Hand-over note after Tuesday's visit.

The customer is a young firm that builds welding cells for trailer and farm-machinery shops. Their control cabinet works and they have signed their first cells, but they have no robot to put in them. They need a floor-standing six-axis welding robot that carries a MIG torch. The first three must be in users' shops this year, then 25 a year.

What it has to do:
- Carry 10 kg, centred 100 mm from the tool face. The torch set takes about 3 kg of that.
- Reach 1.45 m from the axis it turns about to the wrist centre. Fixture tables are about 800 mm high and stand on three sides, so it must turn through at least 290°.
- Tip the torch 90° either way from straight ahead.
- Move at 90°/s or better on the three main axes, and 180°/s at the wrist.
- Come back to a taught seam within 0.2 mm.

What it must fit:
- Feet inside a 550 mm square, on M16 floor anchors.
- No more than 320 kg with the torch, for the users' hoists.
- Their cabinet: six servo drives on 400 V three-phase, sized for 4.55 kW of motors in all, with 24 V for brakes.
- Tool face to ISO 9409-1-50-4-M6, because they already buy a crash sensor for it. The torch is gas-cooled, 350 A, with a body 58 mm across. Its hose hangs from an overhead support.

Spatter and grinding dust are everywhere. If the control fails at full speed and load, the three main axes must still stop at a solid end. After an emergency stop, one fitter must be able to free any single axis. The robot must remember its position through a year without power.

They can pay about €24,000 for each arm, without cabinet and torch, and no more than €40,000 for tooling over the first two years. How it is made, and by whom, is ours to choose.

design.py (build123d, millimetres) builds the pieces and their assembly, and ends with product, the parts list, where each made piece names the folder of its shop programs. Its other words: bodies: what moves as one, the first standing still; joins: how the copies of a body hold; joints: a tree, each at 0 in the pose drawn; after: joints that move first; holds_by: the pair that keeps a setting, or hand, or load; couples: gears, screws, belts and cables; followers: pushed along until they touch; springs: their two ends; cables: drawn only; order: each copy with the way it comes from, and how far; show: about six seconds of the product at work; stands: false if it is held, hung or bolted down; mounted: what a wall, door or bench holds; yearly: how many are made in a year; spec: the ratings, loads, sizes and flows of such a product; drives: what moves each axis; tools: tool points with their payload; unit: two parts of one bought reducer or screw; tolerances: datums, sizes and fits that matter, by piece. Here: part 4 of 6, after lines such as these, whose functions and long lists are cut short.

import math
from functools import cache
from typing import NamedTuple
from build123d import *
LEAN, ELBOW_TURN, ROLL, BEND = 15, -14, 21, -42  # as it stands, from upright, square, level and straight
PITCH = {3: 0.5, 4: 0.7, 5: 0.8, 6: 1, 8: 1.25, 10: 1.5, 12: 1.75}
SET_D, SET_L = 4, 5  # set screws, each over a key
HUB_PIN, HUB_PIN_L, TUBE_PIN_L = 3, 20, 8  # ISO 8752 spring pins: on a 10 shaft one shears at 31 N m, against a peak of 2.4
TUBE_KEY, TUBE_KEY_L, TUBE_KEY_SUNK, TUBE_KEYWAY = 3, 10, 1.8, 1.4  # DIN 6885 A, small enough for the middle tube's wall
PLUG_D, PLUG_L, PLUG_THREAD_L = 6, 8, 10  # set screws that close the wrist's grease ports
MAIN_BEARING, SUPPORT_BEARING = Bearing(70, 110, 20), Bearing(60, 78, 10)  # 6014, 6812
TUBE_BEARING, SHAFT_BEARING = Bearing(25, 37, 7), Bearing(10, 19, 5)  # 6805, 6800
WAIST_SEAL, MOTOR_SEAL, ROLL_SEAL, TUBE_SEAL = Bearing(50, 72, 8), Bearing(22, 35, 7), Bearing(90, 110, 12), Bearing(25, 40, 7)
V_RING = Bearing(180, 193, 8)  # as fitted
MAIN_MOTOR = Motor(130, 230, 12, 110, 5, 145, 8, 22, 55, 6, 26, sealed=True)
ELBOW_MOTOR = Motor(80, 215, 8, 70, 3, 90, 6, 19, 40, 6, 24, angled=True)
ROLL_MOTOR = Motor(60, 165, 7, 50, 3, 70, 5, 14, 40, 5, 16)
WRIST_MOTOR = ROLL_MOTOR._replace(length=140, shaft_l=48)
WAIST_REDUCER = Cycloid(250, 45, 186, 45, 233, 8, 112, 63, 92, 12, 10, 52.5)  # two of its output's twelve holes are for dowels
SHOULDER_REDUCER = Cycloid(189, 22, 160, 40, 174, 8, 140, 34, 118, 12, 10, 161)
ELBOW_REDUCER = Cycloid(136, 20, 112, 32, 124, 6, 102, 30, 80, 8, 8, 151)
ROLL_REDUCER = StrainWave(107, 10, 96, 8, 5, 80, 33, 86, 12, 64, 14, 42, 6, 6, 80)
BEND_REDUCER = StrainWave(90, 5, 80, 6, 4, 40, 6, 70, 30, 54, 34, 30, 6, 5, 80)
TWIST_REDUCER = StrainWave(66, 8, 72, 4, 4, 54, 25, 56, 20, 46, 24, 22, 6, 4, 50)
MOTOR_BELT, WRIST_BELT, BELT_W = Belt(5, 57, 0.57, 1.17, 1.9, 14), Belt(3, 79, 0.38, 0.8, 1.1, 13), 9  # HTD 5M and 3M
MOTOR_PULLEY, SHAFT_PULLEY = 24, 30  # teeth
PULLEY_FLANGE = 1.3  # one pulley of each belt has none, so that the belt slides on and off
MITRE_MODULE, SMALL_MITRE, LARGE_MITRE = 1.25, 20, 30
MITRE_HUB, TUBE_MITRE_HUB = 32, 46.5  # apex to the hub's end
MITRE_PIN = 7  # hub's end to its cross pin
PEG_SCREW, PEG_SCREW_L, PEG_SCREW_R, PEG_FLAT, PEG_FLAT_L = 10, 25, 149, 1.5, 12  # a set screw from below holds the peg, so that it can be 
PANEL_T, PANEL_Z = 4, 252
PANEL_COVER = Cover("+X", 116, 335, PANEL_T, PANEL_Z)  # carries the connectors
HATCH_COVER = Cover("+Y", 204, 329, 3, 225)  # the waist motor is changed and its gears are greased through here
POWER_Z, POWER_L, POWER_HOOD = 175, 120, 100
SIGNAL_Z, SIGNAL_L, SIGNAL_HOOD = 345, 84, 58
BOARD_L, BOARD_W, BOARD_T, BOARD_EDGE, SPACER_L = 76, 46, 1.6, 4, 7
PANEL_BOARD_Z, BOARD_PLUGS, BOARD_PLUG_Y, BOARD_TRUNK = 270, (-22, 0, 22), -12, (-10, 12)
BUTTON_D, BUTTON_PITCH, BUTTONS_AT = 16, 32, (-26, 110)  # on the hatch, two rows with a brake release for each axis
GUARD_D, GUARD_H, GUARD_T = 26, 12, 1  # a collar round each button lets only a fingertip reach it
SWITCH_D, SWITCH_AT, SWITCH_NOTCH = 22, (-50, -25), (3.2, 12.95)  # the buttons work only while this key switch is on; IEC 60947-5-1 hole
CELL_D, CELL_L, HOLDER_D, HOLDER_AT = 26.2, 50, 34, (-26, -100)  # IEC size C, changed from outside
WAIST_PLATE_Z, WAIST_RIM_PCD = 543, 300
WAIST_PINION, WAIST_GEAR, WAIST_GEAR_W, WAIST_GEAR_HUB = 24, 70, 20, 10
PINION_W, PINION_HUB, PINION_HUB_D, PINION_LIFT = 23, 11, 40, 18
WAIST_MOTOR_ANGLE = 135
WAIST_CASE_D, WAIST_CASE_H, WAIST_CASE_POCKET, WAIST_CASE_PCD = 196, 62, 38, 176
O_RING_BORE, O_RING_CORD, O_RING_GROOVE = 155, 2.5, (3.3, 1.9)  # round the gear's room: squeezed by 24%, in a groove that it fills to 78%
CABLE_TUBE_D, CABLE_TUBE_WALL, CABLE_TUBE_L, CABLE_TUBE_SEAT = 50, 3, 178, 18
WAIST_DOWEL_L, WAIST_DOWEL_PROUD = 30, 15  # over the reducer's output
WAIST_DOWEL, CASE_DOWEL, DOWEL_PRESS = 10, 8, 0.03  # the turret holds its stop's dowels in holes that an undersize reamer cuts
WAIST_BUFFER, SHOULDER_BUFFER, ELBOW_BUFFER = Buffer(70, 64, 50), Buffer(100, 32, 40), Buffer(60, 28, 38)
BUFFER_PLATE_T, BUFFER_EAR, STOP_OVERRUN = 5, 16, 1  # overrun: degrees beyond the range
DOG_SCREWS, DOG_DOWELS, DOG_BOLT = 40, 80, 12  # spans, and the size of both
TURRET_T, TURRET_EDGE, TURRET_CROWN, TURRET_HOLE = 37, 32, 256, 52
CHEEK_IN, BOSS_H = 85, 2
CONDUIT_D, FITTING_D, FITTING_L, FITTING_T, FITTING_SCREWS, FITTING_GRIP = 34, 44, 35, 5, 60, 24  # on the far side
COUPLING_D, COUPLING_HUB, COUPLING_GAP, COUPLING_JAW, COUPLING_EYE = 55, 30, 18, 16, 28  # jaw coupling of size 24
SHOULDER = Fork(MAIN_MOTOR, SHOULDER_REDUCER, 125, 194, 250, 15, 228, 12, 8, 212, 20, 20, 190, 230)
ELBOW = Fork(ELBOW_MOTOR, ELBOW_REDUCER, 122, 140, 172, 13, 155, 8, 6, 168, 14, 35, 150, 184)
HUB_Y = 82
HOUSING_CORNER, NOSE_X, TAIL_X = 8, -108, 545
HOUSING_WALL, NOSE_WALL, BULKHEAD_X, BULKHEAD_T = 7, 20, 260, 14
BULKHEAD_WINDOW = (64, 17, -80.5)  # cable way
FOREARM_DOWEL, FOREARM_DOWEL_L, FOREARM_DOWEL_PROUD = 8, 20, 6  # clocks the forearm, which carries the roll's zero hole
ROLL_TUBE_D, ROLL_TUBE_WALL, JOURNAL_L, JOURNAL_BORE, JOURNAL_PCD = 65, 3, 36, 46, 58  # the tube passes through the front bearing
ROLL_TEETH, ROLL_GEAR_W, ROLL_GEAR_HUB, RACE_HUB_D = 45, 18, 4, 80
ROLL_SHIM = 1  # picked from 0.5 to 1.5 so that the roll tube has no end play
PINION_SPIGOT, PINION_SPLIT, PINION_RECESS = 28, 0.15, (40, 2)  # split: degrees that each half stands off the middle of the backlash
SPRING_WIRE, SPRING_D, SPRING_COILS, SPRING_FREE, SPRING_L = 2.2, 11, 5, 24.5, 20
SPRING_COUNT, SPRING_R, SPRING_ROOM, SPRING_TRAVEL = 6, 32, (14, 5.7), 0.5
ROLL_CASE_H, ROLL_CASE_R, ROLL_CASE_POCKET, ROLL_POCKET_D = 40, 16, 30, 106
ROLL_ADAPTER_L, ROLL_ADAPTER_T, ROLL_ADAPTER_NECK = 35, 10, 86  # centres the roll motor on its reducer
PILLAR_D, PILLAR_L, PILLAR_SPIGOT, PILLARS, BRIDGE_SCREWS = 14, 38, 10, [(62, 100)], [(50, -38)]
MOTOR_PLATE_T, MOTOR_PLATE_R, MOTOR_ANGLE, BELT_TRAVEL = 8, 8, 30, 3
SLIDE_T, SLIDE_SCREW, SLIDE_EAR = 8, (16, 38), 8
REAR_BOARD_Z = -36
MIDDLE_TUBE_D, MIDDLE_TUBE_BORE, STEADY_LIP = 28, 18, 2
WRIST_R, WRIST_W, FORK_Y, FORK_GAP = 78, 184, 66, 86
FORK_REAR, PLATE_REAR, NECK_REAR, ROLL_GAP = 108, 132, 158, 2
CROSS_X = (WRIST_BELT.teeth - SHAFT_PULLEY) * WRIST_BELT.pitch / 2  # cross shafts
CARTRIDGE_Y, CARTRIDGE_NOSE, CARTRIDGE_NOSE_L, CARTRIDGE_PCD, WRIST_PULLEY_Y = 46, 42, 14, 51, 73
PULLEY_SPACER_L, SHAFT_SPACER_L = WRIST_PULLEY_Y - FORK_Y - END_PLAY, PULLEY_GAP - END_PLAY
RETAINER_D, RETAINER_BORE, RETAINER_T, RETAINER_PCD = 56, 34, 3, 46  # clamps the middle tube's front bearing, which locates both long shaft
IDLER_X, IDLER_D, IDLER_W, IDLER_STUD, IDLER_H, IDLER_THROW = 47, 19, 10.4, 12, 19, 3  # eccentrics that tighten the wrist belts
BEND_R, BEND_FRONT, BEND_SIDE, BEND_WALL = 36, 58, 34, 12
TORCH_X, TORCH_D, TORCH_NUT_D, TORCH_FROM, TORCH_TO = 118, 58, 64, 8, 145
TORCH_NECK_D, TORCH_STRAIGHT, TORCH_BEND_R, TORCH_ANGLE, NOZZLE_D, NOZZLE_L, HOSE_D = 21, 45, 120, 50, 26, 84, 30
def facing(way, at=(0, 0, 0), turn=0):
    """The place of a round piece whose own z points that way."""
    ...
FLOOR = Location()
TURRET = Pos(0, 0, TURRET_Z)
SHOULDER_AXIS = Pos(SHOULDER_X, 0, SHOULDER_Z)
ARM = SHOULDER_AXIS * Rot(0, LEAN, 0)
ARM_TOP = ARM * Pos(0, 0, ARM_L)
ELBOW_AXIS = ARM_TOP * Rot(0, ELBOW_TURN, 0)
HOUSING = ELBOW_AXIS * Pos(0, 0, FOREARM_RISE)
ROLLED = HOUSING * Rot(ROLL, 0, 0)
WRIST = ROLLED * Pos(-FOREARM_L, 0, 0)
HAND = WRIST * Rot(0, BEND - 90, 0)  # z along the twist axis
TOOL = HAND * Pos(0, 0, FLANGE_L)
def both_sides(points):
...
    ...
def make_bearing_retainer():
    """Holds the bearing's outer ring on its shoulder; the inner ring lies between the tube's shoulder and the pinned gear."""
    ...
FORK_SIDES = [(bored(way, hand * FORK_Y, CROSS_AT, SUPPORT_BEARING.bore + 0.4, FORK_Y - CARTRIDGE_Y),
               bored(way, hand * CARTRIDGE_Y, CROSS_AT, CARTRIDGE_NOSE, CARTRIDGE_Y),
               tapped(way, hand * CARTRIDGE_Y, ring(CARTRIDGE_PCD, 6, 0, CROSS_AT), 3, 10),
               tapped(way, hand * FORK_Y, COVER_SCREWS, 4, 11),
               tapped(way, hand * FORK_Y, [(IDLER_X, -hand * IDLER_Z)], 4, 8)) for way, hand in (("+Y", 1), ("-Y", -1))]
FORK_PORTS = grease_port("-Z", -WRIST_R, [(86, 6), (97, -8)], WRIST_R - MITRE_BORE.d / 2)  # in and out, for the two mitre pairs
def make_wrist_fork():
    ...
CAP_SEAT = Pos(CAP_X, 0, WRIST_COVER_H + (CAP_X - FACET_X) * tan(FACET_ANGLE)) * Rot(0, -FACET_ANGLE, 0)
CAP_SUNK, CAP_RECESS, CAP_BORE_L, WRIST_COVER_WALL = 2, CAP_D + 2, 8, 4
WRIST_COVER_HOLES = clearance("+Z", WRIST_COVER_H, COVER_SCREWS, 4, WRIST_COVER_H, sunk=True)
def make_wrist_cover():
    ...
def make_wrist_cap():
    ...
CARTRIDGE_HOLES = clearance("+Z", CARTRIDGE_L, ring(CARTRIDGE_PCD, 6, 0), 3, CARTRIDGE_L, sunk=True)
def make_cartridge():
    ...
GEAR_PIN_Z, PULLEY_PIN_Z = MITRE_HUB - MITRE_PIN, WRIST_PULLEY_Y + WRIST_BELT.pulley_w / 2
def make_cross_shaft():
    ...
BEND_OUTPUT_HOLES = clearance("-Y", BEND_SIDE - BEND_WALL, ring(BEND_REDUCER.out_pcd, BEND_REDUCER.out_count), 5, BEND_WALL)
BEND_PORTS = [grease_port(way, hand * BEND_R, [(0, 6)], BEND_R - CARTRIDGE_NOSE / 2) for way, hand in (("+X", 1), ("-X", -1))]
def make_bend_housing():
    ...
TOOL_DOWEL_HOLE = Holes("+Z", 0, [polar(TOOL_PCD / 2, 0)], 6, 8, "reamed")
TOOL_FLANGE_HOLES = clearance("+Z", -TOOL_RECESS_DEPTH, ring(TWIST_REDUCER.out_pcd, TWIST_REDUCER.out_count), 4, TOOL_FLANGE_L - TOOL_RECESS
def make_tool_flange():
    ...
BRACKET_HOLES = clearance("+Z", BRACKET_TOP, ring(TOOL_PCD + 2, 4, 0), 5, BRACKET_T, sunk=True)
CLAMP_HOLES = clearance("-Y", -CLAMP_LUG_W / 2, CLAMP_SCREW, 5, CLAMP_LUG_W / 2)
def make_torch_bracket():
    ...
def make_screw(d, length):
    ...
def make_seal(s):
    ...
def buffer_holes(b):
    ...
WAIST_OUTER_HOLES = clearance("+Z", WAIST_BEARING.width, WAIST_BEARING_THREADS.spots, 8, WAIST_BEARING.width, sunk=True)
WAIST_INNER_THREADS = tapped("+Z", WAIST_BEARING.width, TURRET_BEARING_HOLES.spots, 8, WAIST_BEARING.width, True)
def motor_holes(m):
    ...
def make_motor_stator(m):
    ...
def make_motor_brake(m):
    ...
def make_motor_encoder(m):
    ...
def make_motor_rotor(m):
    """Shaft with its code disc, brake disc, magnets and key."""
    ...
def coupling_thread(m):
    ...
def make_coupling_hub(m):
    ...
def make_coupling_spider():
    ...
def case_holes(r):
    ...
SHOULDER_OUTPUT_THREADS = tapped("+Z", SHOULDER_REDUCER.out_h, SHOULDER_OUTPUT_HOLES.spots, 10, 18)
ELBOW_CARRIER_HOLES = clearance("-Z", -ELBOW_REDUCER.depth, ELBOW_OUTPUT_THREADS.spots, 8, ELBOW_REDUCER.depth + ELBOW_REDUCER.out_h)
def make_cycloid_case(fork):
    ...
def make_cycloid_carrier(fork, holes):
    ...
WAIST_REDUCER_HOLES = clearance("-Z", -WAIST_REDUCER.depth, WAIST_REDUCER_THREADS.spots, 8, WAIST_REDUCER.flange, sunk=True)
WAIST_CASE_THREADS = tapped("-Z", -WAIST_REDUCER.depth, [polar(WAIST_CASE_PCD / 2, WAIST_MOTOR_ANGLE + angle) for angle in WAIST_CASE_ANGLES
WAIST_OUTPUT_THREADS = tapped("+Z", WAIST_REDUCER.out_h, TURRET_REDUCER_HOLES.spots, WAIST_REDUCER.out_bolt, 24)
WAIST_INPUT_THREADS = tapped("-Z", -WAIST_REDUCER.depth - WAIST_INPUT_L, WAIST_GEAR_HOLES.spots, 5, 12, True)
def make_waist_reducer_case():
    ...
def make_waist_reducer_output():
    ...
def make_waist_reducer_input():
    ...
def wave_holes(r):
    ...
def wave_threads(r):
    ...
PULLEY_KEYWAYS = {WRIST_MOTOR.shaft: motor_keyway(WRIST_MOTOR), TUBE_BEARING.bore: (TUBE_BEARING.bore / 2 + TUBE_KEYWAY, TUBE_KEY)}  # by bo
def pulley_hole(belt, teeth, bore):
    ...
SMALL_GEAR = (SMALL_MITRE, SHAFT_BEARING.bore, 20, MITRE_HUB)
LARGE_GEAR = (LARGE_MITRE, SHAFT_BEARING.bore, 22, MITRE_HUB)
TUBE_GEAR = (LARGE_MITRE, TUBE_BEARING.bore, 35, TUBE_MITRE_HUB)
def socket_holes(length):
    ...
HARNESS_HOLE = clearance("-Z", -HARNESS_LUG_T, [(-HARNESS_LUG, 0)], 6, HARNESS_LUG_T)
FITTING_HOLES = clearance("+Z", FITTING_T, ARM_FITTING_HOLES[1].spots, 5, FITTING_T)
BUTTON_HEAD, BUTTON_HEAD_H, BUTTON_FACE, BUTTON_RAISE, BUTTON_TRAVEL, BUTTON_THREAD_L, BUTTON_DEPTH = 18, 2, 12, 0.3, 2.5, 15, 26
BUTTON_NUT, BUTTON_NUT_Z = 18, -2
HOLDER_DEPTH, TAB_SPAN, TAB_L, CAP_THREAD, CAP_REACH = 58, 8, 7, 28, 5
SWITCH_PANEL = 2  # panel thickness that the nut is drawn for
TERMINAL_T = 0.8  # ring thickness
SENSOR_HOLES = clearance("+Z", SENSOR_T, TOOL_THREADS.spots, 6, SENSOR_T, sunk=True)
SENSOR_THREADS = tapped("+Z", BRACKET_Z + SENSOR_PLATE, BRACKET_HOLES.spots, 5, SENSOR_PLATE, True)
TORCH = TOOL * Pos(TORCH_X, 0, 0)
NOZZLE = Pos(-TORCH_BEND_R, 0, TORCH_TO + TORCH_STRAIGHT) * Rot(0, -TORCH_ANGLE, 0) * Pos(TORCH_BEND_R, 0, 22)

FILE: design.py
def make_torch_neck():
    with BuildPart() as neck:
        with BuildLine(Plane.XZ):
            straight = Line((0, TORCH_TO), (0, TORCH_TO + TORCH_STRAIGHT))
            bend = JernArc(straight @ 1, (0, 1), TORCH_BEND_R, TORCH_ANGLE)
            Line(bend @ 1, (NOZZLE.position.X, NOZZLE.position.Z))
        with BuildSketch(Plane.XY.offset(TORCH_TO)):
            Circle(TORCH_NECK_D / 2)
        sweep()
    return neck.part


def make_nozzle():
    """Gas nozzle round the contact tip."""
    with BuildPart() as nozzle:
        turned(0, [(NOZZLE_D, 30), (NOZZLE_D - 2, 33), (NOZZLE_D, NOZZLE_L - 24), (NOZZLE_D, NOZZLE_D - 8, NOZZLE_L)])
        turned(36, [(NOZZLE_D - 6, NOZZLE_L - 24), (NOZZLE_D - 6, NOZZLE_D - 11, NOZZLE_L)], [(8, NOZZLE_L - 2), (1.2, NOZZLE_L)], 0, mode=Mode.SUBTRACT)
    return nozzle.part


# ================================================================ where each copy stands, and what it moves with
def up(place, z):
    return place * Pos(0, 0, z)


def at_holes(place, holes, down=None):
    """Where screws bear in these holes."""
    return [place * facing(holes.way, p) for p in holes.points(holes.sink[1] if down is None else down)]


def set_screw_at(place, seat, z):
    return place * facing("+X", (seat + SET_L, 0, z))


def hub_pin_at(place, z):
    return place * facing("+X", (HUB_PIN_L / 2, 0, z))


PANEL, HATCH = [pad_plane(cover).location * Pos(0, cover.z) for cover in COVERS]
POWER_SOCKET, SIGNAL_SOCKET = [PANEL * Pos(0, z, PANEL_T) for z, _ in SOCKETS]
PANEL_BOARD = PANEL * Pos(0, PANEL_BOARD_Z - PANEL_Z, -SPACER_L) * Rot(0, 180, 0)
WAIST_PLATE = up(FLOOR, WAIST_PLATE_Z)
WAIST_RING = up(FLOOR, WAIST_BEARING_Z)
WAIST_INPUT = WAIST_PLATE * Rot(0, 0, WAIST_MOTOR_ANGLE)
WAIST_CASE = up(WAIST_INPUT, -WAIST_REDUCER.depth - WAIST_CASE_H)
WAIST_WHEEL = up(WAIST_INPUT, WAIST_INPUT_THREADS.level + 2 - WAIST_GEAR_H)
WAIST_MOTOR = WAIST_CASE * Pos(*WAIST_MOTOR_AT) * Rot(0, 0, 180)
CABLE_TUBE = up(WAIST_CASE, WAIST_CASE_FLOOR - CABLE_TUBE_SEAT)
WAIST_ROTOR = WAIST_MOTOR * Rot(0, 0, 180 / WAIST_PINION)
EARTH = at_holes(WAIST_CASE, EARTH_THREAD)[0] * Rot(0, 0, -EARTH_ANGLE)
HARNESS_CLAMP = WAIST_CASE * Rot(0, 0, -WAIST_MOTOR_ANGLE) * Pos(WAIST_CASE_PCD / 2 + HARNESS_LUG, 0)
DOG = TURRET * DOG_PLACE
HOLDER, SWITCH, *GUARDS = [HATCH * Pos(*at, HATCH_COVER.thickness) for at in (HOLDER_AT, SWITCH_AT, *BUTTON_SPOTS)]
BUTTONS = [up(place, GUARD_T) for place in GUARDS]
FITTINGS = [("turret", TURRET * TURRET_FITTING), *[("upper arm", ARM * place) for place in ARM_FITTINGS], ("forearm", HOUSING * HOUSING_FITTING)]


class ForkPlaces(NamedTuple):
    case: Location
    carrier: Location
    flange: Location
    adapter: Location
    rotor: Location


def fork_places(fork, outer, hub):
    y = fork.cheek
    return ForkPlaces(hub * facing("-Y", (0, -HUB_Y, 0)), outer * facing("-Y", (0, -HUB_Y, 0)), outer * facing("-Y", (0, -y, 0)), outer * facing("+Y", (0, y, 0)),
                      outer * facing("-Y", (0, y + fork.adapter_h, 0)))


AT_SHOULDER, AT_ELBOW = fork_places(SHOULDER, SHOULDER_AXIS, ARM), fork_places(ELBOW, ELBOW_AXIS, ARM_TOP)
SHOULDER_MOTOR = AT_SHOULDER.rotor * Rot(0, 0, -90)
ROLL_CASE = HOUSING * facing("+X", (BULKHEAD_X, 0, 0))
ROLL_WHEEL = ROLLED * facing("+X", (BULKHEAD_X, 0, 0))
ROLL_UNIT = HOUSING * facing("-X", (BULKHEAD_X + ROLL_CASE_H, *ROLL_AT))
ROLL_OUTPUT = ROLL_UNIT * Rot(0, 0, ROLL - 180 / ROLL_TEETH + PINION_SPLIT)
PINION_FACE = up(ROLL_OUTPUT, ROLL_REDUCER.out_h + ROLL_PINION_H)
PINION_SPRINGS = [PINION_FACE * Rot(0, 0, 360 * k / SPRING_COUNT) * facing("-Y", (SPRING_R, SPRING_L / 2, 0)) for k in range(SPRING_COUNT)]
MOTOR_PLATE = up(ROLL_CASE, ROLL_CASE_H + PILLAR_L)
MOTOR_X = BULKHEAD_X + ROLL_CASE_H + PILLAR_L + MOTOR_PLATE_T
ROLL_ADAPTER, ROLL_DRIVE = ROLL_CASE * Pos(*ROLL_AT, ROLL_CASE_H + ROLL_REDUCER.flange), up(ROLL_UNIT, -ROLL_REDUCER.flange - ROLL_ADAPTER_L)
BEND_DRIVE, TWIST_DRIVE = [HOUSING * facing("-X", (MOTOR_X + SLIDE_T, *at)) for at in (BEND_MOTOR_AT, TWIST_MOTOR_AT)]
BEND_PULLEY, TWIST_PULLEY = HOUSING * facing("+X", (TUBE_PULLEY_X, *BEND_MOTOR_AT)), HOUSING * facing("+X", (SHAFT_PULLEY_X, *TWIST_MOTOR_AT))
TUBE_PULLEY, INNER_PULLEY = ROLLED * facing("+X", (TUBE_PULLEY_X, 0, 0)), ROLLED * facing("+X", (SHAFT_PULLEY_X, 0, 0))
REAR_BOARD = MOTOR_PLATE * Pos(0, REAR_BOARD_Z, MOTOR_PLATE_T + SPACER_L)
BACKWARD = WRIST * facing("+X")
APEX = up(BACKWARD, CROSS_X)
NECK, RETAINER = up(BACKWARD, PLATE_REAR), up(APEX, TUBE_MITRE_HUB - RETAINER_T)
FAR_SIDE, NEAR_SIDE = WRIST * facing("+Y"), WRIST * facing("-Y")
BEND_UNIT, TWIST_UNIT = WRIST * facing("-Y", (0, FORK_Y, 0)), up(HAND, BEND_FRONT)
BEND_OUTPUT = HAND * facing("-Y", (0, FORK_Y, 0))
BEND_INPUT_PULLEY = up(FAR_SIDE, WRIST_PULLEY_Y)
# the three cartridges: the body that holds each, its shaft's body, its axis from the apex, its gear's teeth
CARTRIDGES = [("wrist", "bend cross shaft", FAR_SIDE * Pos(CROSS_X, 0), LARGE_MITRE), ("wrist", "twist cross shaft", NEAR_SIDE * Pos(CROSS_X, 0), SMALL_MITRE), ("hand", "trunnion shaft", HAND * facing("-Y"), SMALL_MITRE)]
CROSS_SHAFTS = [(shaft, axis * Rot(0, 0, 180 / teeth)) for _, shaft, axis, teeth in CARTRIDGES]
IDLERS = [at_holes(WRIST, holes[4])[0] for holes in FORK_SIDES]
IDLER_ROLLERS = [(body, place * Pos(0, IDLER_THROW, IDLER_H - IDLER_W - 0.3)) for body, place in zip(("bend idler", "twist idler"), IDLERS)]
BOARDS = [("base", PANEL_BOARD), ("forearm", REAR_BOARD)]
FORKS = [("turret", SHOULDER, AT_SHOULDER), ("forearm", ELBOW, AT_ELBOW)]

PIECES, COPIES = {}, {}
GREEN, BLACK, BARE = "#6cc216 paint", "blackened steel", "aluminium"
CASTING, BAR = "aluminium A356", "aluminium 6061-T6"  # upper arm, elbow housing, forearm and wrist fork are heat-treated to T6
GEAR_STEEL, SHAFT_STEEL = "case-hardening steel 16MnCr5", "alloy steel 42CrMo4"


def threads(*patterns):
    return [{"male": False, "d": h.d, "pitch": PITCH[h.d], "from": list(a), "to": list(b)} for h in patterns for a, b in zip(h.points(h.sink[1]), h.points(h.depth))]


def on(body, *places):
    return [(body, place) for place in places]


def made(name, material, finish, copies, **more):
    PIECES[name], COPIES[name] = {"folder": name.lower().replace(" ", "_"), "material": material, "finish": finish, **more}, copies


def bought(name, what, copies, finish=None, material=None, grams=None, **more):
    given = {"finish": finish, "material": material, "grams": grams}
    PIECES[name], COPIES[name] = {"bought": what, **{k: v for k, v in given.items() if v}, **more}, copies


made("Pedestal", "ductile iron", GREEN, on("base", FLOOR))
made("Peg", SHAFT_STEEL, "zinc steel", on("base", PEG_PLACE))
made("Connector plate", "mild steel S235", GREEN, on("base", PANEL))
made("Brake board", "FR4", "green plastic", BOARDS)
made("Waist plate", BAR, BARE, on("base", WAIST_PLATE))
made("Waist gear", GEAR_STEEL, "ground steel", on("waist input", WAIST_WHEEL))
made("Waist pinion", GEAR_STEEL, "ground steel", on("waist rotor", up(WAIST_ROTOR, PINION_LIFT)))
made("Waist gear case", BAR, BARE, on("base", WAIST_CASE))
made("Cable tube", "steel C45", "ground steel", on("base", CABLE_TUBE))
made("Turret", "ductile iron", GREEN, on("turret", TURRET))
made("Shoulder flange", "steel C45", BLACK, on("turret", AT_SHOULDER.flange))
made("Shoulder adapter", BAR, GREEN, on("turret", AT_SHOULDER.adapter))
made("Upper arm", CASTING, GREEN, on("upper arm", ARM))
made("Elbow flange", "aluminium 7075-T6", "#6f706c paint", on("forearm", AT_ELBOW.flange))
made("Elbow adapter", BAR, GREEN, on("forearm", AT_ELBOW.adapter))
made("Elbow housing", CASTING, GREEN, on("forearm", HOUSING))
made("Rear cover", "PA12", GREEN, on("forearm", HOUSING))
made("Forearm", CASTING, GREEN, on("forearm", HOUSING * facing("-X", (NOSE_X, 0, 0))))
made("Roll tube", "structural steel S355", "steel", on("wrist", up(BACKWARD, FRONT_BEARING_X + JOURNAL_L)))
made("Roll journal", "structural steel S355", "steel", on("wrist", up(BACKWARD, FRONT_BEARING_X), ROLLED * facing("-X", (BULKHEAD_X, 0, 0))))
made("Roll gear", GEAR_STEEL, "ground steel", on("wrist", ROLL_WHEEL))
made("Roll pinion", GEAR_STEEL, "ground steel", on("roll pinion", up(ROLL_OUTPUT, ROLL_REDUCER.out_h)))
made("Roll gear case", BAR, BARE, on("forearm", ROLL_CASE))
made("Pillar", BAR, BARE, on("forearm", *[ROLL_CASE * Pos(*at, ROLL_CASE_H) for at in both_sides(PILLARS)]))
made("Motor plate", BAR, BARE, on("forearm", MOTOR_PLATE))
made("Middle tube", "steel C45", "steel", on("middle tube", APEX))
made("Inner shaft", "hardened shaft steel", "ground steel", on("inner shaft", APEX))
made("Wrist neck", BAR, GREEN, on("wrist", NECK))
made("Wrist plate", BAR, GREEN, on("wrist", up(BACKWARD, FORK_REAR)))
made("Wrist fork", CASTING, GREEN, on("wrist", WRIST))
made("Wrist cover", CASTING, GREEN, on("wrist", up(FAR_SIDE, FORK_Y), up(NEAR_SIDE, FORK_Y)))
made("Wrist cap", BAR, GREEN, [(body, up(place * CAP_SEAT, -CAP_SUNK)) for body, place in COPIES["Wrist cover"]])
made("Cartridge", BAR, BARE, [(body, up(axis, CARTRIDGE_Y)) for body, _, axis, _ in CARTRIDGES])
made("Cross shaft", SHAFT_STEEL, "steel", CROSS_SHAFTS)
made("Bend housing", BAR, GREEN, on("hand", HAND))
made("Tool flange", "steel C45", "nickel", on("tool", TOOL))
made("Torch bracket", BAR, BARE, on("torch", TOOL))
made("Service cover", "mild steel S235", GREEN, on("base", HATCH))
made("Pinion ring", GEAR_STEEL, "ground steel", on("pinion ring", PINION_FACE * Rot(0, 0, -2 * PINION_SPLIT)))
made("Pinion spring", "spring steel", "steel", on("roll pinion", *PINION_SPRINGS))
made("Waist shim", "mild steel S235", "ground steel", on("turret", up(WAIST_PLATE, WAIST_REDUCER.out_h)))
made("Waist stop", "aluminium 7075-T6", BARE, on("turret", DOG))
made("Heat bridge", BAR, BARE, on("forearm", up(ROLL_CASE, ROLL_CASE_H)))
made("Motor slide", BAR, BARE, on("forearm", MOTOR_PLATE * Pos(*BEND_MOTOR_AT, MOTOR_PLATE_T), MOTOR_PLATE * Pos(*TWIST_MOTOR_AT, MOTOR_PLATE_T + SLIDE_T) * Rot(0, 180, 0)))
made("Seal track", "bearing steel 100Cr6", "ground steel", on("wrist", up(NECK, NECK_T)))
made("Roll adapter", BAR, BARE, on("forearm", ROLL_ADAPTER))
made("Bearing retainer", "mild steel S235", "steel", on("wrist", RETAINER))

MOTORS = {  # size, what it is, grams, and for each copy: the body that holds it, its case's place, its rotor's body and place
    "Main": (MAIN_MOTOR, "1.5 kW, 7.2 N m at 2000 rpm, 3000 rpm at most, 400 V, oil seal on the shaft", 9000, [("base", WAIST_MOTOR, "waist rotor", WAIST_ROTOR), ("turret", SHOULDER_MOTOR, "shoulder rotor", AT_SHOULDER.rotor)]),
    "Elbow": (ELBOW_MOTOR, "750 W, 2.4 N m, 3000 rpm, 400 V", 3700, [("forearm", AT_ELBOW.rotor, "elbow rotor", AT_ELBOW.rotor)]),
    "Roll": (ROLL_MOTOR, "400 W, 1.27 N m, 3000 rpm, 400 V, long shaft", 1800, [("forearm", ROLL_DRIVE, "roll rotor", ROLL_DRIVE)]),
    "Wrist": (WRIST_MOTOR, "200 W, 0.64 N m at 3000 rpm, 4500 rpm at most, 400 V, long shaft", 1400, [("forearm", BEND_DRIVE, "bend rotor", BEND_DRIVE), ("forearm", TWIST_DRIVE, "twist rotor", TWIST_DRIVE)])}
for size, (_, rating, grams, uses) in MOTORS.items():
    what, cases = f"AC servo motor {rating}, with 24 V spring brake, absolute encoder and thermal switch", [use[:2] for use in uses]
    bought(f"{size} motor stator", what, cases, "black paint", "steel", round(0.55 * grams))
    bought(f"{size} motor rotor", what, [use[2:] for use in uses], "steel", "steel", round(0.2 * grams))
    bought(f"{size} motor brake", what, cases, "dark grey paint", "steel", round(0.18 * grams))
    bought(f"{size} motor encoder", what, cases, "black paint", "aluminium", round(0.07 * grams))
bought("Main motor seal", PIECES["Main motor stator"]["bought"], [(body, up(place, MAIN_MOTOR.pilot_l - MOTOR_SEAL.width)) for body, place in COPIES["Main motor stator"]], "black rubber", "rubber FKM", 8)
for axis, m, at in (("Shoulder", MAIN_MOTOR, AT_SHOULDER), ("Elbow", ELBOW_MOTOR, AT_ELBOW)):  # the couplings take up what the motors lie off their reducers' axes
    hubs = up(at.rotor, m.shaft_l - COUPLING_HUB), up(at.rotor, m.shaft_l + COUPLING_GAP + COUPLING_HUB) * Rot(180, 0, 0)
    bought(f"{axis} coupling hub", f"hub of a backlash-free jaw coupling, size 24, bore {m.shaft} with keyway", on(f"{axis.lower()} rotor", *hubs), BARE, "aluminium", 170, threads=threads(coupling_thread(m)))
bought("Coupling spider", "spider of a backlash-free jaw coupling, size 24, 98 Shore A, 60 N m", [("shoulder rotor", up(AT_SHOULDER.rotor, MAIN_MOTOR.shaft_l)), ("elbow rotor", up(AT_ELBOW.rotor, ELBOW_MOTOR.shaft_l))], "red plastic", "TPU", 20)

REDUCERS = {  # what it is, then for case, output and input: body, place, grams, threads
    "Waist": ("sealed cycloidal reducer, hollow, 52.5 to 1, 980 N m", ("base", WAIST_PLATE, 8000, [WAIST_CASE_THREADS]), ("turret", WAIST_PLATE, 6000, [WAIST_OUTPUT_THREADS]), ("waist input", WAIST_INPUT, 900, [WAIST_INPUT_THREADS])),
    "Shoulder": ("sealed cycloidal reducer with main bearings and grease relief, 161 to 1, 1000 N m", ("upper arm", AT_SHOULDER.case, 3600, []), ("turret", AT_SHOULDER.carrier, 7400, [SHOULDER_OUTPUT_THREADS]), ("shoulder rotor", AT_SHOULDER.carrier, 600, [])),
    "Elbow": ("sealed cycloidal reducer with main bearings and grease relief, 151 to 1, 300 N m", ("upper arm", AT_ELBOW.case, 1300, []), ("forearm", AT_ELBOW.carrier, 2700, []), ("elbow rotor", AT_ELBOW.carrier, 450, [])),
    "Roll": ("sealed strain wave reducer, unit 25 with a ground pilot at each end, 80 to 1, 63 N m", ("forearm", ROLL_UNIT, 1000, []), ("roll pinion", ROLL_OUTPUT, 350, [wave_threads(ROLL_REDUCER)]), ("roll rotor", ROLL_UNIT, 200, [])),
    "Bend": ("sealed strain wave reducer, unit 20 with cross-drilled input shaft, 80 to 1, 44 N m", ("wrist", BEND_UNIT, 600, []), ("hand", BEND_OUTPUT, 250, [wave_threads(BEND_REDUCER)]), ("bend input", BEND_UNIT, 130, [])),
    "Twist": ("sealed strain wave reducer, unit 17 with cross-drilled input shaft, 50 to 1, 21 N m", ("hand", TWIST_UNIT, 420, []), ("tool", TWIST_UNIT, 170, [wave_threads(TWIST_REDUCER)]), ("twist input", TWIST_UNIT, 100, []))}
for axis, (what, *parts) in REDUCERS.items():
    for part, finish, (body, place, grams, tapped_holes) in zip(("case", "output", "input"), ("grey steel", "ground steel", "steel"), parts):
        bought(f"{axis} reducer {part}", what, on(body, place), finish, "alloy steel", grams, threads=threads(*tapped_holes))

CROSSED = "bolted crossed roller bearing 115 x 240 x 28, static 135 kN"
bought("Waist bearing outer ring", CROSSED, on("base", WAIST_RING), "ground steel", "bearing steel", 3900)
bought("Waist bearing inner ring", CROSSED, on("turret", WAIST_RING), "ground steel", "bearing steel", 2900, threads=threads(WAIST_INNER_THREADS))
BEARINGS = {  # what it is, grams, and for each copy: its place, the outer ring's body, the inner ring's body
    "Main": ("ball bearing 6014-2RS, 70 x 110 x 20", 600, [*[(up(at.adapter, HUB_Y - MAIN_BEARING.width - fork.cheek), "upper arm", body) for body, fork, at in FORKS],
                                                           (up(BACKWARD, FRONT_BEARING_X), "forearm", "wrist"), (up(ROLL_WHEEL, -REAR_BEARING_SEAT.depth), "forearm", "wrist")]),
    "Support": ("thin section bearing 60 x 78 x 10, radial, 11.4 kN, sealed, clearance C3", 100, [(up(NEAR_SIDE, FORK_Y - SUPPORT_BEARING.width), "wrist", "hand")]),
    "Tube": ("ball bearing 6805-2RS, sealed, 25 x 37 x 7", 22, [(up(APEX, TUBE_MITRE_HUB), "wrist", "middle tube"), (up(APEX, MIDDLE_TUBE_SHOULDERS[1]), "wrist", "middle tube")]),
    "Shaft": ("ball bearing 6800-2RS, sealed, 10 x 19 x 5", 5.5, [(up(APEX, INNER_SHAFT_FROM), "wrist", "inner shaft"), (up(APEX, MITRE_HUB), "middle tube", "inner shaft"), (up(APEX, TUBE_SHOULDERS_INSIDE[1]), "middle tube", "inner shaft"),
                                     *[(up(axis, z), body, shaft) for body, shaft, axis, _ in CARTRIDGES for z in (MITRE_HUB, FORK_Y - SHAFT_BEARING.width)]]),
    "Steady": ("ball bearing 6700-2RS, sealed, 10 x 15 x 4", 2, [(up(APEX, STEADY_Z), "middle tube", "inner shaft")])}
for size, (what, grams, uses) in BEARINGS.items():
    bought(f"{size} bearing outer ring", what, [(outer, place) for place, outer, _ in uses], "ground steel", "bearing steel", 0.65 * grams)
    bought(f"{size} bearing inner ring", what, [(inner, place) for place, _, inner in uses], "ground steel", "bearing steel", 0.35 * grams)
for name, s, grams, copies in (("Waist seal", WAIST_SEAL, 35, on("waist input", up(WAIST_WHEEL, WAIST_SEAL.width) * Rot(180, 0, 0))),
                               ("Roll seal", ROLL_SEAL, 83, on("forearm", up(BACKWARD, NECK_REAR + ROLL_GAP))), ("Tube seal", TUBE_SEAL, 11, on("forearm", up(ROLL_CASE, ROLL_CASE_H) * Rot(180, 0, 0)))):
    bought(name, f"rotary shaft seal {s.bore} x {s.od} x {s.width}, type A, nbr", copies, "black rubber", "rubber NBR", grams)
bought("Waist V-ring", f"V-ring seal, low type L, for a seat of {V_RING.bore}, nbr", on("turret", TURRET), "black rubber", "rubber NBR", 22)
bought("Waist O-ring", f"ORING {O_RING_BORE}x{O_RING_CORD}", on("base", up(WAIST_CASE, (GROOVE_FLOOR + WAIST_CASE_H) / 2)), "black rubber", "rubber NBR")
bought("Steady bush", "rubber damping sleeve with two lips for a bearing of 15 x 4, 18 across, nbr", on("middle tube", up(APEX, STEADY_Z)), "black rubber", "rubber NBR", 0.9)
bought("Steady snap ring", "round wire snap ring DIN 7993 A10, on a shaft 10, wire 0.8", on("inner shaft", *[up(APEX, z) for z in SNAP_LEVELS]), "steel", "spring steel", 0.12, flexible=True)

MITRE = "straight mitre gear, module 1.25, {} teeth, bore {}, cross-drilled hub, teeth hardened and lapped"
bought("Small mitre gear", MITRE.format(*SMALL_GEAR), [("inner shaft", APEX), *CROSS_SHAFTS[1:], ("twist input", HAND)], "ground steel", "steel", 41)
bought("Large mitre gear", MITRE.format(*LARGE_GEAR), CROSS_SHAFTS[:1], "ground steel", "steel", 65)
bought("Tube mitre gear", MITRE.format(*TUBE_GEAR), on("middle tube", APEX), "ground steel", "steel", 115)
PULLEYS = {"Motor pulley": (MOTOR_BELT, MOTOR_PULLEY, WRIST_MOTOR.shaft, 0, 32, [("bend rotor", BEND_PULLEY), ("twist rotor", TWIST_PULLEY)]),
           "Tube pulley": (MOTOR_BELT, SHAFT_PULLEY, TUBE_BEARING.bore, PULLEY_FLANGE, 45, on("middle tube", TUBE_PULLEY)),
           "Shaft pulley": (MOTOR_BELT, SHAFT_PULLEY, SHAFT_BEARING.bore, PULLEY_FLANGE, 60, on("inner shaft", INNER_PULLEY)),
           "Wrist pulley": (WRIST_BELT, SHAFT_PULLEY, SHAFT_BEARING.bore, PULLEY_FLANGE, 19, [(body, up(place, WRIST_PULLEY_Y)) for body, place in CROSS_SHAFTS[:2]]),
           "Plain pulley": (WRIST_BELT, SHAFT_PULLEY, SHAFT_BEARING.bore, 0, 17, [("bend input", BEND_INPUT_PULLEY), ("trunnion shaft", up(CROSS_SHAFTS[2][1], WRIST_PULLEY_Y))])}
for name, (belt, teeth, bore, flange, grams, copies) in PULLEYS.items():
    keyed = bore in PULLEY_KEYWAYS
    what = f"timing pulley HTD {belt.pitch}M, {teeth} teeth, 9 mm belt, bore {bore}, {'with keyway' if keyed else 'cross-drilled'}, {'two flanges' if flange else 'no flanges'}"
    bought(name, what, copies, BARE, "aluminium 6061", grams, threads=threads(pulley_hole(belt, teeth, bore)) if keyed else [])
BELT = "timing belt round-tooth {0} mm, 9 wide, endless, {1} teeth"
bought("Motor belt", BELT.format(*MOTOR_BELT), on("forearm", *[HOUSING * facing("+X", (x + MOTOR_BELT.pulley_w / 2, 0, 0), angle) for x, angle in ((TUBE_PULLEY_X, MOTOR_ANGLE), (SHAFT_PULLEY_X, 180 - MOTOR_ANGLE))]),
       "black rubber", "rubber", 10, flexible=True)
bought("Wrist belt", BELT.format(*WRIST_BELT), on("wrist", *[up(place, WRIST_PULLEY_Y + WRIST_BELT.pulley_w / 2) for place in (FAR_SIDE, NEAR_SIDE)]), "black rubber", "rubber", 5, flexible=True)
IDLER = "eccentric belt idler, roller 19 x 10.4 on sealed ball bearings, throw 3, for an M4 screw"
bought("Idler stud", IDLER, on("wrist", *IDLERS), "steel", "steel", 14)
bought("Idler roller", IDLER, IDLER_ROLLERS, "ground steel", "bearing steel", 12)
bought("Roll shim", f"shim ring {MAIN_BEARING.bore} x {RACE_HUB_D} x {ROLL_SHIM}, steel", on("wrist", up(ROLL_WHEEL, -ROLL_SHIM)), "steel", "steel", 9)
bought("Pulley spacer", f"spacer sleeve 10 x 12.8 x {PULLEY_SPACER_L:g}, steel", [(body, up(place, FORK_Y)) for body, place in CROSS_SHAFTS], "steel", "steel", 3)
bought("Shaft spacer", f"spacer sleeve 10 x 12.8 x {SHAFT_SPACER_L:g}, steel", on("inner shaft", up(APEX, MIDDLE_TUBE_END)), "steel", "steel", 1.2)
bought("Pinion circlip", "shaft circlip DIN 471 28 x 1.5, groove 26.6 x 1.6", on("roll pinion", up(ROLL_OUTPUT, ROLL_REDUCER.out_h + CLIP_Z)), BLACK, "spring steel", 2.7, flexible=True)
bought("Set screw", f"ISO4026 M{SET_D}x{SET_L}", [
    ("waist rotor", set_screw_at(up(WAIST_ROTOR, PINION_LIFT), key_top(MAIN_MOTOR), PINION_HUB / 2)),
    *[(body, set_screw_at(place, key_top(m), COUPLING_HUB / 2)) for axis, m in (("Shoulder", MAIN_MOTOR), ("Elbow", ELBOW_MOTOR)) for body, place in COPIES[f"{axis} coupling hub"]],
    *[(body, set_screw_at(place, key_top(WRIST_MOTOR), MOTOR_BELT.pulley_w / 2)) for body, place in COPIES["Motor pulley"]],
    ("middle tube", set_screw_at(TUBE_PULLEY, TUBE_KEY_SEAT.position.X + TUBE_KEY, MOTOR_BELT.pulley_w / 2))])
bought("Peg screw", f"ISO4026 M{PEG_SCREW}x{PEG_SCREW_L}", on("base", up(PEG_PLACE * PEG_SEAT, PEG_SCREW_L)))

bought("Tube key", f"parallel key DIN6885 A {TUBE_KEY} x {TUBE_KEY} x {TUBE_KEY_L}, steel C45", on("middle tube", APEX * TUBE_KEY_SEAT), "steel", "steel C45", 0.66)
PINNED = {  # the hubs on the 10 shafts: the height of the pin, and each copy's shaft
    "Small mitre gear": (GEAR_PIN_Z, ["Inner shaft", "Cross shaft-2", "Cross shaft-3", "Twist reducer input"]), "Large mitre gear": (GEAR_PIN_Z, ["Cross shaft-1"]),
    "Shaft pulley": (MOTOR_BELT.pulley_w / 2, ["Inner shaft"]), "Wrist pulley": (WRIST_BELT.pulley_w / 2, ["Cross shaft-1", "Cross shaft-2"]),
    "Plain pulley": (WRIST_BELT.pulley_w / 2, ["Bend reducer input", "Cross shaft-3"])}
SPRING_PIN = "slotted spring pin ISO 8752 {} x {}, heavy duty, 6.32 kN"
bought("Hub pin", SPRING_PIN.format(HUB_PIN, HUB_PIN_L), [(body, hub_pin_at(place, z)) for name, (z, _) in PINNED.items() for body, place in COPIES[name]], BLACK, "spring steel", 0.66, flexible=True)
bought("Tube pin", SPRING_PIN.format(HUB_PIN, TUBE_PIN_L), on("middle tube", *[APEX * Rot(0, 0, turn) * facing("+X", (MIDDLE_TUBE_BORE / 2 + 0.3 + TUBE_PIN_L, 0, TUBE_MITRE_HUB - MITRE_PIN)) for turn in (0, 180)]),
       BLACK, "spring steel", 0.26, flexible=True)

DOWEL = "hardened dowel pin {} m6 x {}, steel, ISO 8734"
bought("Turret dowel", f"ISO2338 {WAIST_DOWEL}x{WAIST_DOWEL_L}", on("turret", WAIST_PLATE * Pos(*TURRET_SLOT.at, WAIST_REDUCER.out_h + WAIST_DOWEL_PROUD - WAIST_DOWEL_L)))
bought("Waist stop dowel", DOWEL.format(DOG_BOLT, 40), on("turret", *[DOG * Pos(*at, -20) for at in DOG_DOWEL_HOLES.spots]), "ground steel", "hardened steel", 35)
bought("Waist case dowel", "ISO2338 8x20", on("base", *[WAIST_CASE * Pos(*at, WAIST_CASE_H - 8) for at in WAIST_CASE_DOWEL_SPOTS]))
bought("Waist buffer", "polyurethane block {} x {} x {}, 90 Shore A".format(*WAIST_BUFFER), on("turret", DOG * Pos(0, DOG_PEG_Y, DOG_FLOOR - WAIST_BUFFER.height)), "black rubber", "TPU", 270)
for axis, b, grams, seats in (("Shoulder", SHOULDER_BUFFER, 140, on("turret", *[TURRET * seat for seat in SHOULDER_SEATS])), ("Elbow", ELBOW_BUFFER, 70, on("forearm", *[HOUSING * seat for seat in ELBOW_SEATS]))):
    what = "polyurethane stop buffer {} x {} x {}, 90 Shore A, cast on a steel plate".format(*b)
    bought(f"{axis} buffer", what, seats, "black rubber", "TPU", grams)
    bought(f"{axis} buffer plate", what, seats, BLACK, "steel", round(0.039 * b.depth * (b.width + 2 * BUFFER_EAR)))
bought("Forearm dowel", f"ISO2338 {FOREARM_DOWEL}x{FOREARM_DOWEL_L}", on("forearm", *at_holes(HOUSING, NOSE_DOWEL_HOLE, FOREARM_DOWEL_L - FOREARM_DOWEL_PROUD)))
bought("Gear case dowel", "ISO2338 6x20", on("forearm", *[ROLL_CASE * Pos(*at, -10) for at in ROLL_CASE_DOWELS]))
bought("Wrist dowel", "ISO2338 6x40", on("wrist", *[BACKWARD * Pos(*at, FORK_REAR - 8) for at in WRIST_DOWELS]))
bought("Tool dowel", "ISO2338 6x10", on("tool", TOOL * Pos(*TOOL_DOWEL_HOLE.spots[0], -7)))
bought("Grease nipple", "cone-head lubricating nipple with M6 thread", [
    (body, at_holes(place, hole)[0]) for body, place, hole in (("base", WAIST_CASE, WAIST_NIPPLE_THREAD), ("turret", AT_SHOULDER.flange, SHOULDER_NIPPLE_THREAD), ("forearm", AT_ELBOW.flange, ELBOW_NIPPLE_THREAD),
                                                               ("forearm", ROLL_CASE, ROLL_NIPPLE_THREAD), ("turret", TURRET, TURRET_NIPPLE_THREAD))], "zinc steel", "steel", 3, threads=[{"male": True, "d": 6, "pitch": 1, "from": [0, 0, 0], "to": [0, 0, -5.5]}])
bought("Grease plug", f"ISO4026 M{PLUG_D}x{PLUG_L}", [*on("wrist", *at_holes(WRIST, FORK_PORTS)), *on("hand", *[at_holes(HAND, port)[0] for port in BEND_PORTS])])  # a nipple takes its place for greasing
for name, what, place, grams in (("Power", "24 x 16 A, 500 V", POWER_SOCKET, 330), ("Signal", "42 x 10 A, 250 V", SIGNAL_SOCKET, 220)):
    for part in ("socket", "plug"):
        bought(f"{name} {part}", f"heavy-duty rectangular connector {what}, keyed, with hood", on("base", place), "light grey paint", "aluminium", grams)
bought("Harness clamp", f"rubber-lined cable clamp for a bundle of {HARNESS_D}, with M6 lug", on("base", HARNESS_CLAMP), "zinc steel", "steel", 25)
bought("Conduit fitting", f"flanged fitting for corrugated conduit of {CONDUIT_D}, with gasket and strain relief, IP66", FITTINGS, "black plastic", "PA6", 35)


def fine_thread(male, d, pitch, start, end):
    return {"male": male, "d": d, "pitch": pitch, "from": [0, 0, start], "to": [0, 0, end]}


BUTTON, CELL_HOLDER = "panel push button 16 mm, momentary, flush, 3 A", "panel battery holder for one C cell, with screw cap"
bought("Release button body", BUTTON, on("base", *BUTTONS), "stainless steel", "stainless steel 304", 13.7, threads=[fine_thread(True, BUTTON_D, 1, 0, -BUTTON_THREAD_L)])
bought("Release button", BUTTON, [(f"release {k}", place) for k, place in enumerate(BUTTONS, 1)], "stainless steel", "stainless steel 304", 2.3)
bought("Release button nut", BUTTON, on("base", *[up(place, -HATCH_COVER.thickness - BUTTON_NUT_Z) for place in GUARDS]), "nickel", "nickel brass", 2.4, threads=[fine_thread(False, BUTTON_D, 1, BUTTON_NUT_Z, BUTTON_NUT_Z - 3)])
bought("Guard collar", f"protective collar for a {BUTTON_D} mm panel hole, {GUARD_D} x {GUARD_H}", on("base", *GUARDS), "yellow plastic", "PA6", 1.8)
KEY_SWITCH = "panel key switch 22 mm, 2 positions, maintained, 1 NO"
bought("Key switch head", KEY_SWITCH, on("base", SWITCH), "black plastic", "PA6", 12, threads=[fine_thread(True, SWITCH_D, 1.5, -2, -16)])
bought("Key switch nut", KEY_SWITCH, on("base", up(SWITCH, SWITCH_PANEL - HATCH_COVER.thickness)), "grey plastic", "PA6", 2.5, threads=[fine_thread(False, SWITCH_D, 1.5, -SWITCH_PANEL, -SWITCH_PANEL - 5)])
bought("Key switch lock", KEY_SWITCH, on("release key", SWITCH), "chrome", "zinc alloy", 24)
bought("Key switch contacts", KEY_SWITCH, on("base", SWITCH), "grey plastic", "PA6", 20)
bought("Cell holder", CELL_HOLDER, on("base", HOLDER), "black plastic", "PA6", 22, threads=[fine_thread(True, HOLDER_D, 1.5, 0, -12), fine_thread(False, CAP_THREAD, 1.5, 3, -CAP_REACH - 1)])
bought("Cell holder nut", CELL_HOLDER, on("base", up(HOLDER, -HATCH_COVER.thickness)), "black plastic", "PA6", 4, threads=[fine_thread(False, HOLDER_D, 1.5, 0, -6)])
bought("Cell holder cap", CELL_HOLDER, on("base", HOLDER), "black plastic", "PA6", 12, threads=[fine_thread(True, CAP_THREAD, 1.5, 3, -CAP_REACH)])
bought("Backup cell", "primary cell ER26500, size C, 3.6 V, 8.5 Ah, with its own fuse", on("base", up(HOLDER, -CAP_REACH - CELL_L)), "purple plastic", "steel", 53)
bought("Outlet ring", "flat sealing ring DIN 7603 8 x 11.5 x 1, copper, for M8", [("base", *at_holes(WAIST_CASE, WAIST_OUTLET_THREAD)), ("forearm", *at_holes(ROLL_CASE, ROLL_OUTLET_THREAD))], "copper", "copper, annealed", 0.45)
TERMINAL = "crimp ring terminal M6, blue, 1.5-2.5 mm2"
bought("Earth terminal", TERMINAL, on("base", EARTH), "tin", "copper, tinned", 1.06)
bought("Terminal sleeve", TERMINAL, on("base", EARTH), "blue plastic", "pvc", 0.09)
for name, what, grams, uses in (
        ("Waist grommet", f"slit rubber cable bush {TURRET_HOLE} x {HARNESS_D} x 16", 28, on("turret", up(TURRET, TURRET_T))),
        ("Cheek grommet", "slit rubber cable bush 30 x 20 x 14", 8, [(body, up(*at_holes(place, hole), -BOSS_H)) for body, place, hole in (("turret", TURRET, TURRET_CABLE_HOLE), ("forearm", HOUSING, HOUSING_CABLE_HOLE))]),
        ("Entry seal", "slit rubber cable entry seal 64 x 17 x 12, for five cables", 12, on("forearm", ROLL_CASE * Pos(0, BULKHEAD_WINDOW[2], -1))),
        ("Sealing cap", "rubber end cover 15 x 4", 0.6, on("forearm", *at_holes(HOUSING, DRIVER_HOLES), *at_holes(HOUSING, LOCK_WAY._replace(way="-X", level=BULKHEAD_X - BULKHEAD_T))))):
    bought(name, f"{what}, nbr", uses, "black rubber", "rubber NBR", grams)
bought("Board spacer", f"spacer sleeve 3.2 x 6 x {SPACER_L}, PA6", [(body, place * Pos(*at, -SPACER_L)) for body, place in BOARDS for at in BOARD_HOLES], "white plastic", "PA6", 0.2)
SHOCK_SENSOR = "torch shock sensor, ISO 9409-1-50-4-M6 with a radial slot for the dowel, spring-seated head that gives at 12 N m and resets itself, 24 V break contact"
bought("Shock sensor", SHOCK_SENSOR, on("tool", TOOL), "stainless steel", "aluminium", 170)
bought("Shock sensor head", SHOCK_SENSOR, on("torch", TOOL), "stainless steel", "steel", 280, threads=threads(SENSOR_THREADS))
WELDING_TORCH = "MIG robot torch 350 A, gas cooled, neck 50 degrees"
bought("Torch body", WELDING_TORCH, on("torch", TORCH), "#e0661c plastic", "phenolic laminate", 600)
bought("Torch neck", WELDING_TORCH, on("torch", TORCH), "#3a2c18 paint", "copper", 380)
bought("Gas nozzle", WELDING_TORCH, on("torch", TORCH * NOZZLE), "brass", "brass", 130)

BOARD_SCREW_HOLES = clearance("+Z", BOARD_T, BOARD_HOLES, 3, BOARD_T)
# Screws and set screws go in with medium thread-locker, the earth screw and the grease outlets excepted; the roll gear case and the waist motor's face get liquid gasket, the heat bridge and the slides thermal paste.
SCREWS = {  # ISO 4762, class 12.9: thread, length, then for each pattern the body, the place of the piece under the heads, and its holes
    "Waist plate screw": (10, 30, ("base", WAIST_PLATE, WAIST_PLATE_HOLES)),
    "Waist bearing screw": (8, 35, ("base", WAIST_RING, WAIST_OUTER_HOLES)),
    "Waist reducer screw": (8, 50, ("base", WAIST_PLATE, WAIST_REDUCER_HOLES)),
    "Waist gear screw": (5, 30, ("waist input", WAIST_WHEEL, WAIST_GEAR_HOLES)),
    "Waist case screw": (8, 65, ("base", WAIST_CASE, WAIST_CASE_HOLES)),
    "Harness clamp screw": (6, 12, ("base", HARNESS_CLAMP, HARNESS_HOLE)),
    "Waist motor screw": (8, 25, ("base", WAIST_MOTOR, motor_holes(MAIN_MOTOR))),
    "Turret screw": (8, 55, ("turret", TURRET, TURRET_BEARING_HOLES)),
    "Waist output screw": (10, 50, ("turret", TURRET, TURRET_REDUCER_HOLES)),
    "Waist stop screw": (DOG_BOLT, 45, ("turret", DOG, DOG_HOLES)),
    "Buffer screw": (6, 16, *[(body, place, buffer_holes(b)) for axis, b in (("Shoulder", SHOULDER_BUFFER), ("Elbow", ELBOW_BUFFER)) for body, place in COPIES[f"{axis} buffer"]]),
    "Fitting screw": (5, 12, *[(body, place, FITTING_HOLES) for body, place in FITTINGS]),
    "Connector plate screw": (5, 12, ("base", PANEL, cover_holes(PANEL_COVER))),
    "Service cover screw": (5, 12, ("base", HATCH, cover_holes(HATCH_COVER))),
    "Earth screw": (6, 10, ("base", EARTH, clearance("+Z", TERMINAL_T, [CENTRE], 6, TERMINAL_T))),
    "Grease outlet screw": (8, 10, *[(body, place, clearance("+Z", OUTLET_RING_T, [CENTRE], 8, OUTLET_RING_T)) for body, place in COPIES["Outlet ring"]]),
    "Socket screw": (4, 8, ("base", POWER_SOCKET, socket_holes(POWER_L)), ("base", SIGNAL_SOCKET, socket_holes(SIGNAL_L))),
    "Panel board screw": (3, 12, ("base", PANEL_BOARD, BOARD_SCREW_HOLES)),
    "Shoulder reducer screw": (8, 40, ("upper arm", AT_SHOULDER.case, case_holes(SHOULDER_REDUCER))),
    "Shoulder flange screw": (8, 20, ("turret", AT_SHOULDER.flange, rim_holes(SHOULDER))),
    "Shoulder output screw": (10, 45, ("turret", AT_SHOULDER.flange, SHOULDER_OUTPUT_HOLES)),
    "Shoulder adapter screw": (8, 25, ("turret", AT_SHOULDER.adapter, adapter_holes(SHOULDER)[0])),
    "Shoulder motor screw": (8, 30, ("turret", SHOULDER_MOTOR, motor_holes(MAIN_MOTOR))),
    "Elbow reducer screw": (6, 35, ("upper arm", AT_ELBOW.case, case_holes(ELBOW_REDUCER))),
    "Elbow flange screw": (6, 16, ("forearm", AT_ELBOW.flange, rim_holes(ELBOW))),
    "Elbow output screw": (8, 75, ("forearm", AT_ELBOW.carrier, ELBOW_CARRIER_HOLES)),
    "Elbow adapter screw": (6, 20, ("forearm", AT_ELBOW.adapter, adapter_holes(ELBOW)[0])),
    "Elbow motor screw": (6, 20, ("forearm", AT_ELBOW.rotor, motor_holes(ELBOW_MOTOR))),
    "Forearm screw": (8, 35, ("forearm", HOUSING, FOREARM_HOLES)),
    "Roll gear screw": (5, 25, ("wrist", ROLL_WHEEL, ROLL_GEAR_HOLES)),
    "Roll pinion screw": (6, 16, ("roll pinion", up(ROLL_OUTPUT, ROLL_REDUCER.out_h), ROLL_PINION_HOLES)),
    "Roll reducer screw": (5, 30, ("forearm", ROLL_ADAPTER, ROLL_ADAPTER_HOLES)),
    "Roll case screw": (6, 45, ("forearm", ROLL_CASE, ROLL_CASE_HOLES)),
    "Pillar screw": (6, 100, ("forearm", MOTOR_PLATE, clearance("+Z", MOTOR_PLATE_T, both_sides(PILLARS + BRIDGE_SCREWS), 6, MOTOR_PLATE_T))),
    "Roll motor screw": (5, 16, ("forearm", ROLL_DRIVE, motor_holes(ROLL_MOTOR))),
    "Wrist motor screw": (5, 14, ("forearm", BEND_DRIVE, motor_holes(WRIST_MOTOR)), ("forearm", TWIST_DRIVE, motor_holes(WRIST_MOTOR))),
    "Slide screw": (5, 16, ("forearm", up(MOTOR_PLATE, MOTOR_PLATE_T), clearance("+Z", SLIDE_T, SLIDE_THREADS.spots, 5, SLIDE_T))),
    "Rear board screw": (3, 16, ("forearm", REAR_BOARD, BOARD_SCREW_HOLES)),
    "Neck screw": (5, 25, ("wrist", NECK, NECK_JOURNAL_HOLES)),
    "Retainer screw": (3, 10, ("wrist", RETAINER, RETAINER_HOLES)),
    "Fork screw": (8, 55, ("wrist", NECK, NECK_HOLES)),
    "Cartridge screw": (3, 25, *[(body, place, CARTRIDGE_HOLES) for body, place in COPIES["Cartridge"]]),
    "Bend reducer screw": (4, 16, ("wrist", BEND_UNIT, wave_holes(BEND_REDUCER))),
    "Bend output screw": (5, 20, ("hand", HAND, BEND_OUTPUT_HOLES)),

    "Twist reducer screw": (4, 16, ("hand", TWIST_UNIT, wave_holes(TWIST_REDUCER))),
    "Wrist cover screw": (4, 30, *[(body, place, WRIST_COVER_HOLES) for body, place in COPIES["Wrist cover"]]),
    "Tool flange screw": (4, 25, ("tool", TOOL, TOOL_FLANGE_HOLES)),
    "Sensor screw": (6, 16, ("tool", TOOL, SENSOR_HOLES)),
    "Bracket screw": (5, 18, ("torch", TOOL, BRACKET_HOLES)),
    "Clamp screw": (5, 25, ("torch", TOOL, CLAMP_HOLES))}
for name, (d, length, *patterns) in SCREWS.items():
    bought(name, f"ISO4762 M{d}x{length}", [(body, seat) for body, place, holes in patterns for seat in at_holes(place, holes)], BLACK if "Shoulder output" not in name else "zinc steel")
bought("Rear cover screw", "ISO7380 M5x12", on("forearm", *[HOUSING * seat for seat in COVER_SEATS]))
bought("Idler screw", "ISO7380 M4x25", on("wrist", *[up(place, IDLER_H) for place in IDLERS]), BLACK)


def copies(name, piece):
    return [place * piece for _, place in COPIES[name]]


def screws(name):
    return copies(name, make_screw(*SCREWS[name][:2]))


if __name__ == "__main__":
    assembly = Compound(children=[
        *copies("Pedestal", make_pedestal()),  # Pedestal
        *copies("Peg", make_peg()),  # Peg
        *copies("Connector plate", make_connector_plate()),  # Connector plate
        *copies("Brake board", make_board()),  # Brake board
        *copies("Waist plate", make_waist_plate()),  # Waist plate
        *copies("Waist gear", make_waist_gear()),  # Waist gear
        *copies("Waist pinion", make_waist_pinion()),  # Waist pinion
        *copies("Waist gear case", make_waist_gear_case()),  # Waist gear case
        *copies("Cable tube", make_cable_tube()),  # Cable tube
        *copies("Turret", make_turret()),  # Turret
        *copies("Shoulder flange", make_shoulder_flange()),  # Shoulder flange
        *copies("Shoulder adapter", make_shoulder_adapter()),  # Shoulder adapter
        *copies("Upper arm", make_upper_arm()),  # Upper arm
        *copies("Elbow flange", make_elbow_flange()),  # Elbow flange
        *copies("Elbow adapter", make_elbow_adapter()),  # Elbow adapter
        *copies("Elbow housing", make_elbow_housing()),  # Elbow housing
        *copies("Rear cover", make_rear_cover()),  # Rear cover
        *copies("Forearm", make_forearm()),  # Forearm
        *copies("Roll tube", make_roll_tube()),  # Roll tube
        *copies("Roll journal", make_roll_journal()),  # Roll journal
        *copies("Roll gear", make_roll_gear()),  # Roll gear
        *copies("Roll pinion", make_roll_pinion()),  # Roll pinion
        *copies("Roll gear case", make_roll_gear_case()),  # Roll gear case
        *copies("Pillar", make_pillar()),  # Pillar
        *copies("Motor plate", make_motor_plate()),  # Motor plate
        *copies("Middle tube", make_middle_tube()),  # Middle tube
        *copies("Inner shaft", make_inner_shaft()),  # Inner shaft
        *copies("Wrist neck", make_wrist_neck()),  # Wrist neck
        *copies("Wrist plate", make_wrist_plate()),  # Wrist plate
        *copies("Wrist fork", make_wrist_fork()),  # Wrist fork
        *copies("Wrist cover", make_wrist_cover()),  # Wrist cover
        *copies("Wrist cap", make_wrist_cap()),  # Wrist cap
        *copies("Cartridge", make_cartridge()),  # Cartridge
        *copies("Cross shaft", make_cross_shaft()),  # Cross shaft
        *copies("Bend housing", make_bend_housing()),  # Bend housing
        *copies("Tool flange", make_tool_flange()),  # Tool flange
        *copies("Torch bracket", make_torch_bracket()),  # Torch bracket
        *copies("Service cover", make_service_cover()),  # Service cover
        *copies("Pinion ring", make_pinion_ring()),  # Pinion ring
        *copies("Pinion spring", make_pinion_spring()),  # Pinion spring
        *copies("Waist shim", make_waist_shim()),  # Waist shim
        *copies("Waist stop", make_waist_stop()),  # Waist stop
        *copies("Heat bridge", make_heat_bridge()),  # Heat bridge
        *copies("Motor slide", make_motor_slide()),  # Motor slide
        *copies("Seal track", make_seal_track()),  # Seal track
        *copies("Roll adapter", make_roll_adapter()),  # Roll adapter
        *copies("Bearing retainer", make_bearing_retainer()),  # Bearing retainer
        *copies("Main motor stator", make_motor_stator(MAIN_MOTOR)),  # Main motor stator
        *copies("Main motor rotor", make_motor_rotor(MAIN_MOTOR)),  # Main motor rotor
        *copies("Main motor brake", make_motor_brake(MAIN_MOTOR)),  # Main motor brake
        *copies("Main motor encoder", make_motor_encoder(MAIN_MOTOR)),  # Main motor encoder
        *copies("Elbow motor stator", make_motor_stator(ELBOW_MOTOR)),  # Elbow motor stator
        *copies("Elbow motor rotor", make_motor_rotor(ELBOW_MOTOR)),  # Elbow motor rotor
        *copies("Elbow motor brake", make_motor_brake(ELBOW_MOTOR)),  # Elbow motor brake
        *copies("Elbow motor encoder", make_motor_encoder(ELBOW_MOTOR)),  # Elbow motor encoder
        *copies("Roll motor stator", make_motor_stator(ROLL_MOTOR)),  # Roll motor stator
        *copies("Roll motor rotor", make_motor_rotor(ROLL_MOTOR)),  # Roll motor rotor
        *copies("Roll motor brake", make_motor_brake(ROLL_MOTOR)),  # Roll motor brake
        *copies("Roll motor encoder", make_motor_encoder(ROLL_MOTOR)),  # Roll motor encoder
        *copies("Wrist motor stator", make_motor_stator(WRIST_MOTOR)),  # Wrist motor stator
        *copies("Wrist motor rotor", make_motor_rotor(WRIST_MOTOR)),  # Wrist motor rotor
        *copies("Wrist motor brake", make_motor_brake(WRIST_MOTOR)),  # Wrist motor brake
        *copies("Wrist motor encoder", make_motor_encoder(WRIST_MOTOR)),  # Wrist motor encoder
        *copies("Main motor seal", make_seal(MOTOR_SEAL)),  # Main motor seal
        *copies("Shoulder coupling hub", make_coupling_hub(MAIN_MOTOR)),  # Shoulder coupling hub
        *copies("Elbow coupling hub", make_coupling_hub(ELBOW_MOTOR)),  # Elbow coupling hub
        *copies("Coupling spider", make_coupling_spider()),  # Coupling spider
        *copies("Waist reducer case", make_waist_reducer_case()),  # Waist reducer case
        *copies("Waist reducer output", make_waist_reducer_output()),  # Waist reducer output
        *copies("Waist reducer input", make_waist_reducer_input()),  # Waist reducer input
        *copies("Shoulder reducer case", make_cycloid_case(SHOULDER)),  # Shoulder reducer case
        *copies("Shoulder reducer output", make_cycloid_carrier(SHOULDER, SHOULDER_OUTPUT_THREADS)),  # Shoulder reducer output
